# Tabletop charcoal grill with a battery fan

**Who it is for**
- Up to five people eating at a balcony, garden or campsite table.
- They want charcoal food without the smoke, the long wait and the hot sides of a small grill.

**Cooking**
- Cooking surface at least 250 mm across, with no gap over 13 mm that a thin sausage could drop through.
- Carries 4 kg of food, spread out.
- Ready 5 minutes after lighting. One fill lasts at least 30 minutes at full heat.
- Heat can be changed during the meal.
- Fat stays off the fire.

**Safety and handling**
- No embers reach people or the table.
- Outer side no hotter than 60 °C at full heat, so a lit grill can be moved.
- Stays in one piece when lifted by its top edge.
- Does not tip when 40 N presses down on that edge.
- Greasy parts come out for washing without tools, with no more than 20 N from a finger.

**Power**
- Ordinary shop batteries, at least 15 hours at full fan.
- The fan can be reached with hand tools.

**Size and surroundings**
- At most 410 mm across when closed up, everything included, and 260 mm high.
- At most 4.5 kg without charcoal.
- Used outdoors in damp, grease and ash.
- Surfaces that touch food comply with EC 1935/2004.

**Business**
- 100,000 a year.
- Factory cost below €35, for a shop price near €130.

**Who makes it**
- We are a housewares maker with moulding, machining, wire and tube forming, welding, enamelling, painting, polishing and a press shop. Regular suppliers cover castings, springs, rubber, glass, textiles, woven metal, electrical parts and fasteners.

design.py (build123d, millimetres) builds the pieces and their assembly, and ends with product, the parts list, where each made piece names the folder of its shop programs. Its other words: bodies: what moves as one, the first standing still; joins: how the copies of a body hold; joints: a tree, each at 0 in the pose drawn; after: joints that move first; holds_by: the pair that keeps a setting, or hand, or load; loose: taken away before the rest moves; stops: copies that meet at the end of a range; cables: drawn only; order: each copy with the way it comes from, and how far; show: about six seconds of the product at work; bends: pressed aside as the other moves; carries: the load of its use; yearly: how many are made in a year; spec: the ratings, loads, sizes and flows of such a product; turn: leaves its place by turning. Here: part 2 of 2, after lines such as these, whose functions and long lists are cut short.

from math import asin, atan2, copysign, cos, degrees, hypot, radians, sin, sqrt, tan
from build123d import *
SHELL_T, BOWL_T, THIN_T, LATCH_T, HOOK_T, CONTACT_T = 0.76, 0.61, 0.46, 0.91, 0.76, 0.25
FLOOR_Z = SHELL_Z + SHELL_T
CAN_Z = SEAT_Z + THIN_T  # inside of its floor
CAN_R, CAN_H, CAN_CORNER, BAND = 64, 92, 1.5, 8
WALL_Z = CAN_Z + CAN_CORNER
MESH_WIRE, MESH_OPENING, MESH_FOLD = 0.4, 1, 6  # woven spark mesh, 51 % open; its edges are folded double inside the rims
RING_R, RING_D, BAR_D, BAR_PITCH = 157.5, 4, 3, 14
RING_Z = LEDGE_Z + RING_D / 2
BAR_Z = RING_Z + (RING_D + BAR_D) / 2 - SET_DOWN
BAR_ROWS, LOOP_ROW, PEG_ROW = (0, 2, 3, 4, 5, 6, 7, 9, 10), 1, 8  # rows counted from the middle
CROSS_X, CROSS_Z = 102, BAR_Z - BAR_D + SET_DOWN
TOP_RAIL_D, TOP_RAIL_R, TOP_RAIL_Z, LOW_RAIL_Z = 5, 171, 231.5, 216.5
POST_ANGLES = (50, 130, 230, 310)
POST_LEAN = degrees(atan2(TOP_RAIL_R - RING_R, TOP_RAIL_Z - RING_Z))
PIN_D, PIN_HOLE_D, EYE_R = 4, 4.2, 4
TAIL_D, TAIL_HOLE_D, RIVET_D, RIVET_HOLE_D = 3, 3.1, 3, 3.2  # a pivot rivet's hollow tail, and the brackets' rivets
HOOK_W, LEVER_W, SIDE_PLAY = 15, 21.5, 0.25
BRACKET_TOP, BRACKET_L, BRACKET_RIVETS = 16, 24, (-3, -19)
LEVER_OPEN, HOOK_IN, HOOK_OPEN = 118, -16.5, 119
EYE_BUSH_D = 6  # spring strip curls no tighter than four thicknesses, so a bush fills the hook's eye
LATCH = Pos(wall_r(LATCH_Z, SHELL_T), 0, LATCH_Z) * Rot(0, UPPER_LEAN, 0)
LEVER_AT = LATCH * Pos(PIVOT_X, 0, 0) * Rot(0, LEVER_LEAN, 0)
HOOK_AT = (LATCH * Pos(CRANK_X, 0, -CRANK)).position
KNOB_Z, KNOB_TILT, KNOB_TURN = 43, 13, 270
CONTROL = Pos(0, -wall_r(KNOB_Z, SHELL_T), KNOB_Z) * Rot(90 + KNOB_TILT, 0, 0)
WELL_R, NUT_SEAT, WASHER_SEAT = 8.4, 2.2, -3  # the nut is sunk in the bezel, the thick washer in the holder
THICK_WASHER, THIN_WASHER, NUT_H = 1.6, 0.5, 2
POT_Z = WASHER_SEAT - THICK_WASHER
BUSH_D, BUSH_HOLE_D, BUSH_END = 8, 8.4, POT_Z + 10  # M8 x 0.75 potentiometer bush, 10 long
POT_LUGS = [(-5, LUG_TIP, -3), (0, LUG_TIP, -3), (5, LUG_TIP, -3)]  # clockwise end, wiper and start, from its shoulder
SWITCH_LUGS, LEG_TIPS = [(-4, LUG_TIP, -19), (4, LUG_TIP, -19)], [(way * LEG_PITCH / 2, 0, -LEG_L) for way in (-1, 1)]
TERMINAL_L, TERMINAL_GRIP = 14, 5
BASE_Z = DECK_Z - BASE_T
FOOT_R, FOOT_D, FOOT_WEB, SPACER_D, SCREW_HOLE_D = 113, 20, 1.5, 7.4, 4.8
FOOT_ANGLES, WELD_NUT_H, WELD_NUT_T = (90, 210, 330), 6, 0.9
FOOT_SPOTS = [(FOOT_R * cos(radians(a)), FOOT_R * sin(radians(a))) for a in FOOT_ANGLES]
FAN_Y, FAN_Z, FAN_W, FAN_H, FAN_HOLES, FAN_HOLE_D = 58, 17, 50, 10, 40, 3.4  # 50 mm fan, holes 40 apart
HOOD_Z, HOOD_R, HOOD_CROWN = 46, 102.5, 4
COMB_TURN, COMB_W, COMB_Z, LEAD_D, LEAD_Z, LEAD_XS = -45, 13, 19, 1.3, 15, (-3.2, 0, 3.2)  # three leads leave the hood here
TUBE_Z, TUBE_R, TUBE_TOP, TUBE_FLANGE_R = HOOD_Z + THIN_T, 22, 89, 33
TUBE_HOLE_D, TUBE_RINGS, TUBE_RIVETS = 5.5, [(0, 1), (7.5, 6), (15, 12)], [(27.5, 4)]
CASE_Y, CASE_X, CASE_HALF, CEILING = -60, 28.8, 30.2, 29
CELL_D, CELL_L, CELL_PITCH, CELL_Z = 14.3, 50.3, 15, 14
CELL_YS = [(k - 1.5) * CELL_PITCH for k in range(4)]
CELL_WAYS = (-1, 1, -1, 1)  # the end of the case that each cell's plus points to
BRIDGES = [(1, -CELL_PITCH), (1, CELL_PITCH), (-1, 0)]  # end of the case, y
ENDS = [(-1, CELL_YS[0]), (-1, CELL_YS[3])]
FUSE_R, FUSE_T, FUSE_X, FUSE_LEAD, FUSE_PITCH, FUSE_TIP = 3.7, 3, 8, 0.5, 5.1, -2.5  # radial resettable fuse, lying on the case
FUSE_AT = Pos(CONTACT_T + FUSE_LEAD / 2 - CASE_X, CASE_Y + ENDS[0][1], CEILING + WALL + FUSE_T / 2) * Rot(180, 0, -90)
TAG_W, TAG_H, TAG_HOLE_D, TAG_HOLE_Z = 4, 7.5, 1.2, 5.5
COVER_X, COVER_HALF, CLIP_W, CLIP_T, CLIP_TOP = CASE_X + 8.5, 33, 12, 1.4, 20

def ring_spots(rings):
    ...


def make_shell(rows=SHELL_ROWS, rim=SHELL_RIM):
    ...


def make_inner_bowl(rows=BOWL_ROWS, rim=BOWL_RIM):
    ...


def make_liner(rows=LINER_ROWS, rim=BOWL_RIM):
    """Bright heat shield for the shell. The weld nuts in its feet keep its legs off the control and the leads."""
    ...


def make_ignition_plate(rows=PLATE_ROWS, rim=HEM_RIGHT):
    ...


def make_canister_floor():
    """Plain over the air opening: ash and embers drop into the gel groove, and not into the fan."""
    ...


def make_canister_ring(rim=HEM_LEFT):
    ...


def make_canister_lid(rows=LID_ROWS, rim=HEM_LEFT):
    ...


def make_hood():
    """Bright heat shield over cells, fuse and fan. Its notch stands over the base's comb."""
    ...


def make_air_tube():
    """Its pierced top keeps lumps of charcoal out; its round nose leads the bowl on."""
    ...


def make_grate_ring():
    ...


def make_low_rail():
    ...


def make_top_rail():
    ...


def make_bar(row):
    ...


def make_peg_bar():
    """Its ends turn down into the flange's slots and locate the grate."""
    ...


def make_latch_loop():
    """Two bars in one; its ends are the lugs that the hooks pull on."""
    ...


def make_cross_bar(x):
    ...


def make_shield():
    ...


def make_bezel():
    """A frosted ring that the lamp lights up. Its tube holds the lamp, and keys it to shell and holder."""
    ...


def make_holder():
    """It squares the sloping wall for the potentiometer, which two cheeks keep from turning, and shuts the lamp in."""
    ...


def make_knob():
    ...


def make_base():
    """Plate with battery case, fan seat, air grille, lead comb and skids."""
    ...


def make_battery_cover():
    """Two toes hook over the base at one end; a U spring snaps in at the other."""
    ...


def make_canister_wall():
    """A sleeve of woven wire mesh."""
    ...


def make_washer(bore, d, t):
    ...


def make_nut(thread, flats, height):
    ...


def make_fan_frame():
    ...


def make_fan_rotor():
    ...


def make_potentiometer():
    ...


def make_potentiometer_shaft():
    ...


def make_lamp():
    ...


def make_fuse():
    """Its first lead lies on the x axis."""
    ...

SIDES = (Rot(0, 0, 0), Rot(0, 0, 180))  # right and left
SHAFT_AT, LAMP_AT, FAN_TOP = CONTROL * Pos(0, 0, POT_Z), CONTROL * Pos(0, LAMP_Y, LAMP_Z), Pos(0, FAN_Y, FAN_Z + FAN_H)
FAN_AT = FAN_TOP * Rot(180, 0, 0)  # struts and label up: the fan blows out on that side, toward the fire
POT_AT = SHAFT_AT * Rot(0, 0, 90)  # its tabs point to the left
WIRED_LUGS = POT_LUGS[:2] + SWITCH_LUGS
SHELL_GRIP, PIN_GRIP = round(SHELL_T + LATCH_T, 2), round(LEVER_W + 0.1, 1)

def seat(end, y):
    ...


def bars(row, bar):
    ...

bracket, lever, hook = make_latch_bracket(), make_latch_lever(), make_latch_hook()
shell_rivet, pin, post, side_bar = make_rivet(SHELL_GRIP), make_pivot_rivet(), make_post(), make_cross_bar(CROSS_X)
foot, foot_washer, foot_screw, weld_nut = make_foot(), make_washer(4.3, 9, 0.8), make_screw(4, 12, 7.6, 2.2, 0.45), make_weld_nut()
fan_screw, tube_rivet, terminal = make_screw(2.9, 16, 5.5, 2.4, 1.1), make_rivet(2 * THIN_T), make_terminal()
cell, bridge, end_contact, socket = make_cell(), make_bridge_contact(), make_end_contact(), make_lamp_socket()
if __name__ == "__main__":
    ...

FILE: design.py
    across, eye_bush = Rot(90, 0, 0) * Pos(0, 0, PIN_GRIP - LEVER_W / 2), make_washer(PIN_HOLE_D, EYE_BUSH_D, HOOK_W)
    assembly = Compound(children=[
        Location() * make_shell(),  # Shell-1
        *[Pos(x, y, FLOOR_Z) * weld_nut for x, y in FOOT_SPOTS],  # Weld nut
        *[side * LATCH * bracket for side in SIDES],  # Latch bracket
        *[side * LATCH * Pos(LATCH_T, 0, z) * Rot(0, 90, 0) * shell_rivet for side in SIDES for z in BRACKET_RIVETS],  # Bracket rivet

        *[side * LEVER_AT * lever for side in SIDES],  # Latch lever
        *[side * Pos(HOOK_AT) * hook for side in SIDES],  # Latch hook
        *[side * Pos(HOOK_AT) * Rot(-90, 0, 0) * Pos(0, 0, -HOOK_W / 2) * eye_bush for side in SIDES],  # Eye bush
        *[side * LEVER_AT * across * pin for side in SIDES],  # Lever rivet
        *[side * Pos(HOOK_AT) * across * pin for side in SIDES],  # Hook rivet
        CONTROL * make_holder(),  # Holder-1
        LAMP_AT * make_lamp(),  # Lamp-1
        *[LAMP_AT * Pos(tip) * socket for tip in LEG_TIPS],  # Lamp socket
        CONTROL * make_bezel(),  # Bezel-1
        POT_AT * make_potentiometer(),  # Potentiometer-1
        SHAFT_AT * make_potentiometer_shaft(),  # Potentiometer shaft-1
        *[POT_AT * Pos(lug) * terminal for lug in WIRED_LUGS],  # Terminal
        POT_AT * make_washer(8.4, 16, THICK_WASHER),  # Thick washer-1
        CONTROL * Pos(0, 0, NUT_SEAT) * make_washer(8.1, 14, THIN_WASHER),  # Thin washer-1
        CONTROL * Pos(0, 0, NUT_SEAT + THIN_WASHER) * make_nut(BUSH_D, 11, NUT_H),  # Panel nut-1
        CONTROL * make_knob(),  # Knob-1
        Location() * make_base(),  # Base-1
        *[seat(end, y) * bridge for end, y in BRIDGES],  # Bridge contact
        *[seat(end, y) * end_contact for end, y in ENDS],  # End contact
        FUSE_AT * make_fuse(),  # Fuse-1
        *[Pos(0, CASE_Y + y, CELL_Z) * Rot(0, 90 * way, 0) * Pos(0, 0, -CELL_L / 2) * cell for way, y in zip(CELL_WAYS, CELL_YS)],  # Cell
        Pos(0, CASE_Y) * make_battery_cover(),  # Battery cover-1
        FAN_AT * make_fan_frame(),  # Fan-1
        FAN_AT * make_fan_rotor(),  # Fan rotor-1
        *[FAN_TOP * spot * fan_screw for spot in GridLocations(FAN_HOLES, FAN_HOLES, 2, 2)],  # Fan screw
        Rot(0, 0, COMB_TURN) * make_hood(),  # Hood-1
        Location() * make_air_tube(),  # Air tube-1
        *[Pos(x, y, TUBE_Z) * tube_rivet for x, y in ring_spots(TUBE_RIVETS)],  # Tube rivet
        *[Pos(x, y) * foot for x, y in FOOT_SPOTS],  # Foot
        *[Pos(x, y, BASE_Z - FOOT_WEB - 0.8) * foot_washer for x, y in FOOT_SPOTS],  # Foot washer
        *[Pos(x, y, BASE_Z - FOOT_WEB - 0.8) * Rot(180, 0, 0) * foot_screw for x, y in FOOT_SPOTS],  # Foot screw
        Location() * make_liner(),  # Liner-1
        Location() * make_inner_bowl(),  # Inner bowl-1
        Location() * make_ignition_plate(),  # Ignition plate-1
        Location() * make_canister_floor(),  # Canister floor-1
        Pos(0, 0, WALL_Z) * make_canister_wall(),  # Canister wall-1
        Location() * make_canister_ring(),  # Canister ring-1
        Location() * make_canister_lid(),  # Canister lid-1
        Pos(0, 0, RING_Z) * make_grate_ring(),  # Grate ring-1
        Pos(0, 0, CROSS_Z) * make_cross_bar(0),  # Middle cross bar-1
        *[side * Pos(CROSS_X, 0, CROSS_Z) * side_bar for side in SIDES],  # Side cross bar
        *bars(0, make_bar(0)),  # Bar A
        *bars(2, make_bar(2)),  # Bar B
        *bars(3, make_bar(3)),  # Bar C
        *bars(4, make_bar(4)),  # Bar D
        *bars(5, make_bar(5)),  # Bar E
        *bars(6, make_bar(6)),  # Bar F
        *bars(7, make_bar(7)),  # Bar G
        *bars(9, make_bar(9)),  # Bar H
        *bars(10, make_bar(10)),  # Bar J
        *bars(PEG_ROW, make_peg_bar()),  # Peg bar
        Pos(0, 0, BAR_Z) * make_latch_loop(),  # Latch loop-1
        Pos(0, 0, BAR_Z + BAR_D / 2) * make_shield(),  # Shield-1
        *[Rot(0, 0, a) * Pos(RING_R, 0, RING_Z) * Rot(0, POST_LEAN, 0) * Pos(0, 0, RING_D / 2) * post for a in POST_ANGLES],  # Post
        Pos(0, 0, LOW_RAIL_Z) * make_low_rail(),  # Low rail-1
        Pos(0, 0, TOP_RAIL_Z) * make_top_rail(),  # Top rail-1
    ])


def copies(name, count):
    return [f"{name}-{k + 1}" for k in range(count)]


def made(folder, material, finish, **more):
    return {"folder": folder, "material": material, "finish": finish, **more}


def stainless(name, **more):
    return {name: made(name.lower().replace(" ", "_"), "stainless steel 304", "polished stainless steel", **more)}


def at(place, point=(0, 0, 0)):
    return list((place * Pos(point)).position)


def latches(lever, hook):
    return {"right lever": lever, "left lever": lever, "right hook": hook, "left hook": hook}


def lead(colour, *points):
    return {"d": LEAD_D, "finish": f"{colour} plastic", "through": [["frame", p, way] for p, way in points]}


def crimp(lug):
    """Where a lead leaves the terminal on that lug."""
    return at(POT_AT * Pos(lug), (0, TERMINAL_L - TERMINAL_GRIP, 0))

def comb(slot):
    """A lead's way out through a slot of the comb."""
    place = Rot(0, 0, COMB_TURN) * Pos(LEAD_XS[slot], 1 - HOOD_R, LEAD_Z)
    return [(at(place, (0, y, 0)), list(-Plane(place).y_dir)) for y in (4, -5)]


BAR_NAMES = dict(zip(("Bar " + letter for letter in "ABCDEFGHJ"), BAR_ROWS))
BARS = [bar for name, row in BAR_NAMES.items() for bar in copies(name, 2 if row else 1)] + copies("Peg bar", 2) + ["Latch loop-1"]
SHORT_BARS = copies("Bar H", 2) + copies("Bar J", 2)
SHIELDED = ["Bar A-1", "Latch loop-1"] + copies("Bar B", 2) + copies("Bar C", 2) + copies("Bar D", 2)
CROSS_BARS = ["Middle cross bar-1"] + copies("Side cross bar", 2)
POSTS = copies("Post", 4)
GRATE = ["Grate ring-1", "Shield-1", "Low rail-1", "Top rail-1"] + BARS + CROSS_BARS + POSTS
CONTACTS = copies("Bridge contact", 3) + copies("End contact", 2)
OUT = list(Plane(CONTROL).z_dir)
IN = [-v for v in OUT]
ABOVE, BELOW, LEFT, RIGHT = [0, 0, 1], [0, 0, -1], [-1, 0, 0], [1, 0, 0]
PLUS, MINUS = at(FUSE_AT, (FUSE_TIP, FUSE_PITCH, 0)), at(seat(*ENDS[1]), (0, 0, TAG_HOLE_Z))
LAMP_LEADS = [at(LAMP_AT * Pos(tip), (0, 0, TERMINAL_GRIP - TERMINAL_L)) for tip in LEG_TIPS]
FAN_LEADS = [at(FAN_AT, (-FAN_W / 2, y, 1)) for y in (5, 8)]
POT = "wirewound potentiometer 50 ohm 1 W with switch, body 17, bush M8x0.75 x 10, 6 mm split knurled shaft 20 long"
FAN = "fan 50x50x10 6 V 0.6 W"  # a type that starts from 2.5 V; the dial gives it 3.3 to 6
PIVOT_RIVET = {"bought": f"semi-tubular shoulder rivet {PIN_D}x{PIN_GRIP}, tail {TAIL_D}", "material": "stainless steel 304",
               "finish": "stainless steel", "grams": 2.2, "set": True}
SPRING = "stainless spring steel 301"
LATCHES = (("right", 1, 1), ("left", 2, -1))  # name, copy, side
OPEN, FREE, SLACK = latches(LEVER_OPEN, HOOK_OPEN), latches(90, 68), latches(60, 42)  # up to FREE the hooks ride on the lugs

product = {
    "name": "Tabletop charcoal grill with fan",
    "yearly": 100000,
    "pieces": {
        "Shell": made("shell", "steel DC01", "#262626 paint"),
        **{k: v for name in ("Inner bowl", "Ignition plate", "Canister floor", "Canister ring", "Canister lid", "Air tube",
                             "Grate ring", "Low rail", "Top rail", "Post", "Middle cross bar", "Side cross bar", *BAR_NAMES, "Peg bar",
                             "Latch loop", "Shield", "Latch bracket", "Latch lever") for k, v in stainless(name).items()},
        "Latch hook": made("latch_hook", SPRING, "polished stainless steel", flexible=True),
        "Hood": made("hood", "galvanised steel DX51D", "zinc steel"),
        "Liner": made("liner", "aluminium", "aluminium"),
        "Base": made("base", "PA6-GF30", "black plastic"),
        "Battery cover": made("battery_cover", "PA6", "black plastic"),
        "Bridge contact": made("bridge_contact", SPRING, "nickel", flexible=True),
        "End contact": made("end_contact", SPRING, "nickel", flexible=True),
        "Foot": made("foot", "rubber EPDM", "black rubber"),
        "Holder": made("holder", "PC-ABS", "black plastic"),
        "Bezel": made("bezel", "PC", "#c8c8c8 translucent plastic"),
        "Knob": made("knob", "PC-ABS", "#b8b8b8 paint"),
        "Weld nut": {"bought": "tee weld nut M4x6, flange 15", "material": "steel", "finish": "#262626 paint", "grams": 1.7,
                     "threads": [{"male": False, "d": 4, "pitch": 0.7, "from": [0, 0, 0], "to": [0, 0, WELD_NUT_H]}]},
        "Bracket rivet": {"bought": f"RIVET 3x{SHELL_GRIP}", "finish": "stainless steel"},
        "Lever rivet": PIVOT_RIVET,
        "Hook rivet": PIVOT_RIVET,
        "Eye bush": {"bought": f"plain round spacer {EYE_BUSH_D}x{PIN_HOLE_D}x{HOOK_W}", "material": "stainless steel 304",
                     "finish": "stainless steel", "grams": 1.7},
        "Canister wall": {"bought": f"woven wire mesh, {MESH_OPENING} mm openings, {MESH_WIRE} mm wire, as a seam-welded sleeve {2 * CAN_R}x{CAN_H}",
                          "material": "stainless steel 304", "finish": "stainless steel", "grams": 62},
        "Potentiometer": {"bought": POT, "material": "steel", "finish": "zinc steel", "grams": 12,
                          "threads": [{"male": True, "d": BUSH_D, "pitch": 0.75, "from": [0, 0, 1], "to": [0, 0, BUSH_END - POT_Z]}]},
        "Potentiometer shaft": {"bought": POT, "material": "aluminium", "finish": "aluminium", "grams": 2},
        "Thick washer": {"bought": "ISO7089 M8"},
        "Thin washer": {"bought": "shim washer DIN 988 8x14x0.5", "material": "steel", "finish": "zinc steel", "grams": 0.4},
        "Panel nut": {"bought": "panel nut M8x0.75, 11 across flats", "material": "steel", "finish": "zinc steel", "grams": 0.9,
                      "threads": [{"male": False, "d": BUSH_D, "pitch": 0.75, "from": [0, 0, 0], "to": [0, 0, NUT_H]}]},
        "Lamp": {"bought": "indicator lamp, red 3 mm LED with built-in resistor, 6 V 0.06 W", "material": "epoxy", "finish": "#c0281e plastic", "grams": 0.2},
        "Terminal": {"bought": "sleeved push-on receptacle 2.8x0.5", "material": "brass", "finish": "#d8d8d0 plastic", "grams": 0.3},
        "Lamp socket": {"bought": "sleeved crimp socket contact for a 0.5 pin", "material": "brass", "finish": "black plastic", "grams": 0.1},
        "Fuse": {"bought": "resettable PTC fuse, radial, holds 0.3 A", "material": "epoxy", "finish": "#d8a828 plastic", "grams": 0.3},
        "Fan": {"bought": FAN, "material": "PBT", "finish": "black plastic", "grams": 12},
        "Fan rotor": {"bought": FAN, "material": "PBT", "finish": "black plastic", "grams": 6},
        "Fan screw": {"bought": "TAPPING 2.9x16"},
        "Tube rivet": {"bought": f"RIVET 3x{2 * THIN_T}"},
        "Cell": {"bought": "CELL AA"},
        "Foot washer": {"bought": "ISO7089 M4"},
        "Foot screw": {"bought": "ISO7380 M4x12"},  # with a locking patch
    },
    "bodies": {
        "frame": ["Shell-1"],
        "knob": ["Knob-1", "Potentiometer shaft-1"],
        "rotor": ["Fan rotor-1"],
        "grate": GRATE,
        **{f"{name} lever": [f"Latch lever-{n}", f"Lever rivet-{n}", f"Hook rivet-{n}", f"Eye bush-{n}"] for name, n, _ in LATCHES},
        **{f"{name} hook": [f"Latch hook-{n}"] for name, n, _ in LATCHES},
    },

    "joins": [
        # resistance welds; the three hoops and the latch loop also have a closing weld of their own
        *[[nut, "Shell-1", "weld"] for nut in copies("Weld nut", 3)],
        *[[wire, "Grate ring-1", "weld"] for wire in BARS + CROSS_BARS + POSTS],
        *[[bar, cross, "weld"] for bar in BARS for cross in (CROSS_BARS[:1] if bar in SHORT_BARS else CROSS_BARS)],
        *[[post, rail, "weld"] for post in POSTS for rail in ("Low rail-1", "Top rail-1")],
        *[["Shield-1", bar, "weld"] for bar in SHIELDED],
        ["Canister wall-1", "Canister floor-1", "weld"], ["Canister ring-1", "Canister wall-1", "weld"],
        # rivets
        *[[rivet, "Air tube-1", "stake"] for rivet in copies("Tube rivet", 4)],
        *[[f"Bracket rivet-{k + 1}", f"Latch bracket-{k // 2 + 1}", "stake"] for k in range(4)],
        *[[f"{rivet} rivet-{n}", f"Latch lever-{n}", "stake"] for rivet in ("Lever", "Hook") for _, n, _ in LATCHES],
        # what lifts out for cleaning; the latched grate clamps the bowl and keeps the rest captive
        ["Inner bowl-1", "Shell-1", "rests"], ["Ignition plate-1", "Inner bowl-1", "rests"],
        *[["Liner-1", nut, "rests"] for nut in copies("Weld nut", 3)],
        ["Canister floor-1", "Ignition plate-1", "rests"], ["Canister lid-1", "Canister ring-1", "rests"],
        # control and battery case
        ["Knob-1", "Potentiometer shaft-1", "press"], ["Fuse-1", "End contact-1", "solder"],
        *[[terminal, "Potentiometer-1", "press"] for terminal in copies("Terminal", 4)],
        *[[socket, "Lamp-1", "press"] for socket in copies("Lamp socket", 2)],
        *[[piece, "Base-1", "press"] for piece in CONTACTS],
        ["Battery cover-1", "Base-1", "snap"],
    ],
    "joints": [
        {"name": "dial", "type": "hinge", "on": "frame", "moves": "knob", "at": at(CONTROL), "axis": IN, "range": [0, KNOB_TURN]},
        {"name": "fan", "type": "hinge", "on": "frame", "moves": "rotor", "at": at(FAN_AT), "axis": BELOW},
        # a shut lever is held on its stop by the hook's pull past centre; only an open one is held by hand
        *[{"name": f"{name} lever", "type": "hinge", "on": "frame", "moves": f"{name} lever", "at": at(SIDES[n - 1] * LEVER_AT),
           "axis": [0, -side, 0], "range": [0, LEVER_OPEN], "holds_by": "hand"} for name, n, side in LATCHES],
        *[{"name": f"{name} hook", "type": "hinge", "on": f"{name} lever", "moves": f"{name} hook", "at": at(SIDES[n - 1], HOOK_AT),
           "axis": [0, side, 0], "range": [HOOK_IN, HOOK_OPEN], "after": {f"{name} lever": 90},
           "holds_by": [f"Latch hook-{n}", "Latch loop-1"]} for name, n, side in LATCHES],
        {"name": "grate", "type": "slide", "on": "frame", "moves": "grate", "at": [0, 0, RING_Z], "axis": ABOVE, "range": [0, 80],
         "loose": True, "after": OPEN},
    ],
    "stops": [stop for name, n, _ in LATCHES for stop in (
        {"joint": f"{name} lever", "at": 0, "between": [f"Latch lever-{n}", f"Latch bracket-{n}"]},
        {"joint": f"{name} lever", "at": LEVER_OPEN, "between": [f"Latch lever-{n}", f"Latch bracket-{n}"]},
        {"joint": f"{name} hook", "at": HOOK_OPEN, "between": [f"Latch hook-{n}", f"Latch lever-{n}"]})],
    "bends": [[f"Latch hook-{n}", "Latch loop-1"] for _, n, _ in LATCHES],
    "cables": [  # silicone insulated; with terminals and lamp sockets pulled off, the base comes away as a unit
        lead("red", (PLUS, [0, -1, 0]), ([-30, -89, 33], LEFT), ([-50, -68, 22], [-2, 1, -1]), *comb(2), ([-45, -105, 32], [1, -2, 1]),
             (crimp(SWITCH_LUGS[0]), RIGHT)),
        lead("red", (crimp(SWITCH_LUGS[1]), LEFT), (at(POT_AT, (0, 33, -11)), OUT), (crimp(POT_LUGS[0]), RIGHT)),
        lead("red", (FAN_LEADS[0], LEFT), ([-58, 0, 14], [0, -1, 0]), ([-60, -52, 15], [0, -1, 0]), *comb(1), ([-52, -105, 32], [1, -3, 1]),
             (crimp(POT_LUGS[1]), RIGHT)),
        lead("black", (FAN_LEADS[1], LEFT), ([-46, 0, 22], [0, -1, 0]), (MINUS, RIGHT)),
        lead("red", (crimp(SWITCH_LUGS[1]), LEFT), (at(POT_AT, (15, 18, -27)), RIGHT), (LAMP_LEADS[0], OUT)),
        lead("black", (MINUS, LEFT), ([-56, -48, 24], [-1, -1, -1]), *comb(0), ([-60, -98, 34], [1, -1, 1]), ([-14, -108, 60], RIGHT),
             (LAMP_LEADS[1], OUT)),
    ],
    "order": [
        {"put": ["Shell-1"]},
        {"put": copies("Weld nut", 3), "from": ABOVE, "travel": 220},
        *[step for _, n, side in LATCHES for step in (
            {"put": [f"Latch bracket-{n}"], "from": [side, 0, 0], "travel": 30},
            {"put": [f"Bracket rivet-{2 * n - 1}", f"Bracket rivet-{2 * n}"], "from": list(Plane(SIDES[n - 1] * LATCH).x_dir), "travel": 30},
            {"group": f"latch {n}", "steps": [
                {"put": [f"Latch hook-{n}"]},
                {"put": [f"Eye bush-{n}"], "from": [0, side, 0], "travel": 20},
                {"put": [f"Latch lever-{n}"], "from": BELOW, "travel": 40},
                {"put": [f"Hook rivet-{n}"], "from": [0, -side, 0], "travel": 30}]},
            {"put": [f"@latch {n}"], "from": [side, 0, 0], "travel": 40},
            {"put": [f"Lever rivet-{n}"], "from": [0, -side, 0], "travel": 30})],
        {"put": ["Bezel-1"], "from": OUT, "travel": 30},
        {"put": ["Lamp-1"], "from": IN, "travel": 30},
        {"put": ["Holder-1"], "from": IN, "travel": 30},
        {"put": ["Thick washer-1"], "from": IN, "travel": 30},
        {"put": ["Potentiometer-1", "Potentiometer shaft-1"], "from": IN, "travel": 40},
        {"put": ["Thin washer-1"], "from": OUT, "travel": 30},
        {"put": ["Panel nut-1"], "from": OUT, "travel": 30},
        {"put": ["Knob-1"], "from": OUT, "travel": 30},
        {"group": "base", "steps": [
            {"put": ["Base-1"]},
            {"put": CONTACTS, "from": BELOW, "travel": 35},
            {"put": ["Fuse-1"], "from": ABOVE, "travel": 15},
            {"put": ["Fan-1", "Fan rotor-1"], "from": ABOVE, "travel": 30},
            {"put": copies("Fan screw", 4), "from": ABOVE, "travel": 30}]},
        {"group": "hood", "steps": [
            {"put": ["Hood-1"]},
            {"put": ["Air tube-1"], "from": ABOVE, "travel": 30},
            {"put": copies("Tube rivet", 4), "from": ABOVE, "travel": 60}]},
        {"put": ["@hood"], "from": BELOW, "travel": 100},
        {"put": ["@base"], "from": BELOW, "travel": 50},
        {"put": copies("Foot", 3), "from": BELOW, "travel": 20},
        {"put": copies("Foot washer", 3), "from": BELOW, "travel": 20},
        {"put": copies("Foot screw", 3), "from": BELOW, "travel": 25},
        {"put": copies("Terminal", 4), "from": LEFT, "travel": 8},
        {"put": copies("Lamp socket", 2), "from": IN, "travel": 10},
        {"put": copies("Cell", 4), "from": BELOW, "travel": 30},
        {"put": ["Battery cover-1"], "turn": {"at": [-COVER_X - 0.2, CASE_Y, BASE_Z], "axis": [0, 1, 0], "angle": 16}, "path": [[2, 0, -0.5], [0, 0, -25]]},
        {"put": ["Liner-1"], "from": ABOVE, "travel": 200},
        {"put": ["Inner bowl-1"], "from": ABOVE, "travel": 150},
        {"put": ["Ignition plate-1"], "from": ABOVE, "travel": 150},
        {"group": "canister", "steps": [
            {"put": ["Canister floor-1"]},
            {"put": ["Canister wall-1"], "from": ABOVE, "travel": 30},
            {"put": ["Canister ring-1"], "from": ABOVE, "travel": 30}]},
        {"put": ["@canister"], "from": ABOVE, "travel": 130},
        {"put": ["Canister lid-1"], "from": ABOVE, "travel": 50},
        {"group": "grate", "steps": [
            {"put": ["Grate ring-1"]},
            {"put": CROSS_BARS, "from": ABOVE, "travel": 20},
            {"put": BARS, "from": ABOVE, "travel": 20},
            {"put": ["Shield-1"], "from": ABOVE, "travel": 20},
            {"put": ["Low rail-1"], "from": ABOVE, "travel": 30},
            {"put": POSTS, "from": ABOVE, "travel": 40},
            {"put": ["Top rail-1"], "from": ABOVE, "travel": 20}]},
        {"put": ["@grate"], "from": ABOVE, "travel": 60},
    ],
    "show": [
        {"move": {"dial": KNOB_TURN}, "seconds": 1},
        {"light": True, "seconds": 0.4},
        {"move": {"fan": 1440}, "seconds": 1, "steady": True},
        *[{"move": pose, "seconds": 0.35, "steady": True} for pose in (SLACK, FREE, OPEN)],
        {"move": {"grate": 80}, "seconds": 1},
        {"move": {"grate": 0}, "seconds": 0.8},
        *[{"move": pose, "seconds": 0.35, "steady": True} for pose in (FREE, SLACK, latches(0, 0))],
    ],
    "carries": [{"on": SHIELDED + copies("Bar E", 2) + copies("Bar F", 2), "newtons": 50}],
    "spec": {"size": [None, 350, 234], "grams": 4100, "volts": 6, "watts": 0.7, "run_hours": 20,
             "hot": {"Canister wall-1": 650, "Canister floor-1": 500},
             "flows": [{"of": "air", "bar": 0.0003, "in": [0, FAN_Y, BASE_Z + 1], "out": [0, 0, CAN_Z + 20], "bore": 3}]},
}
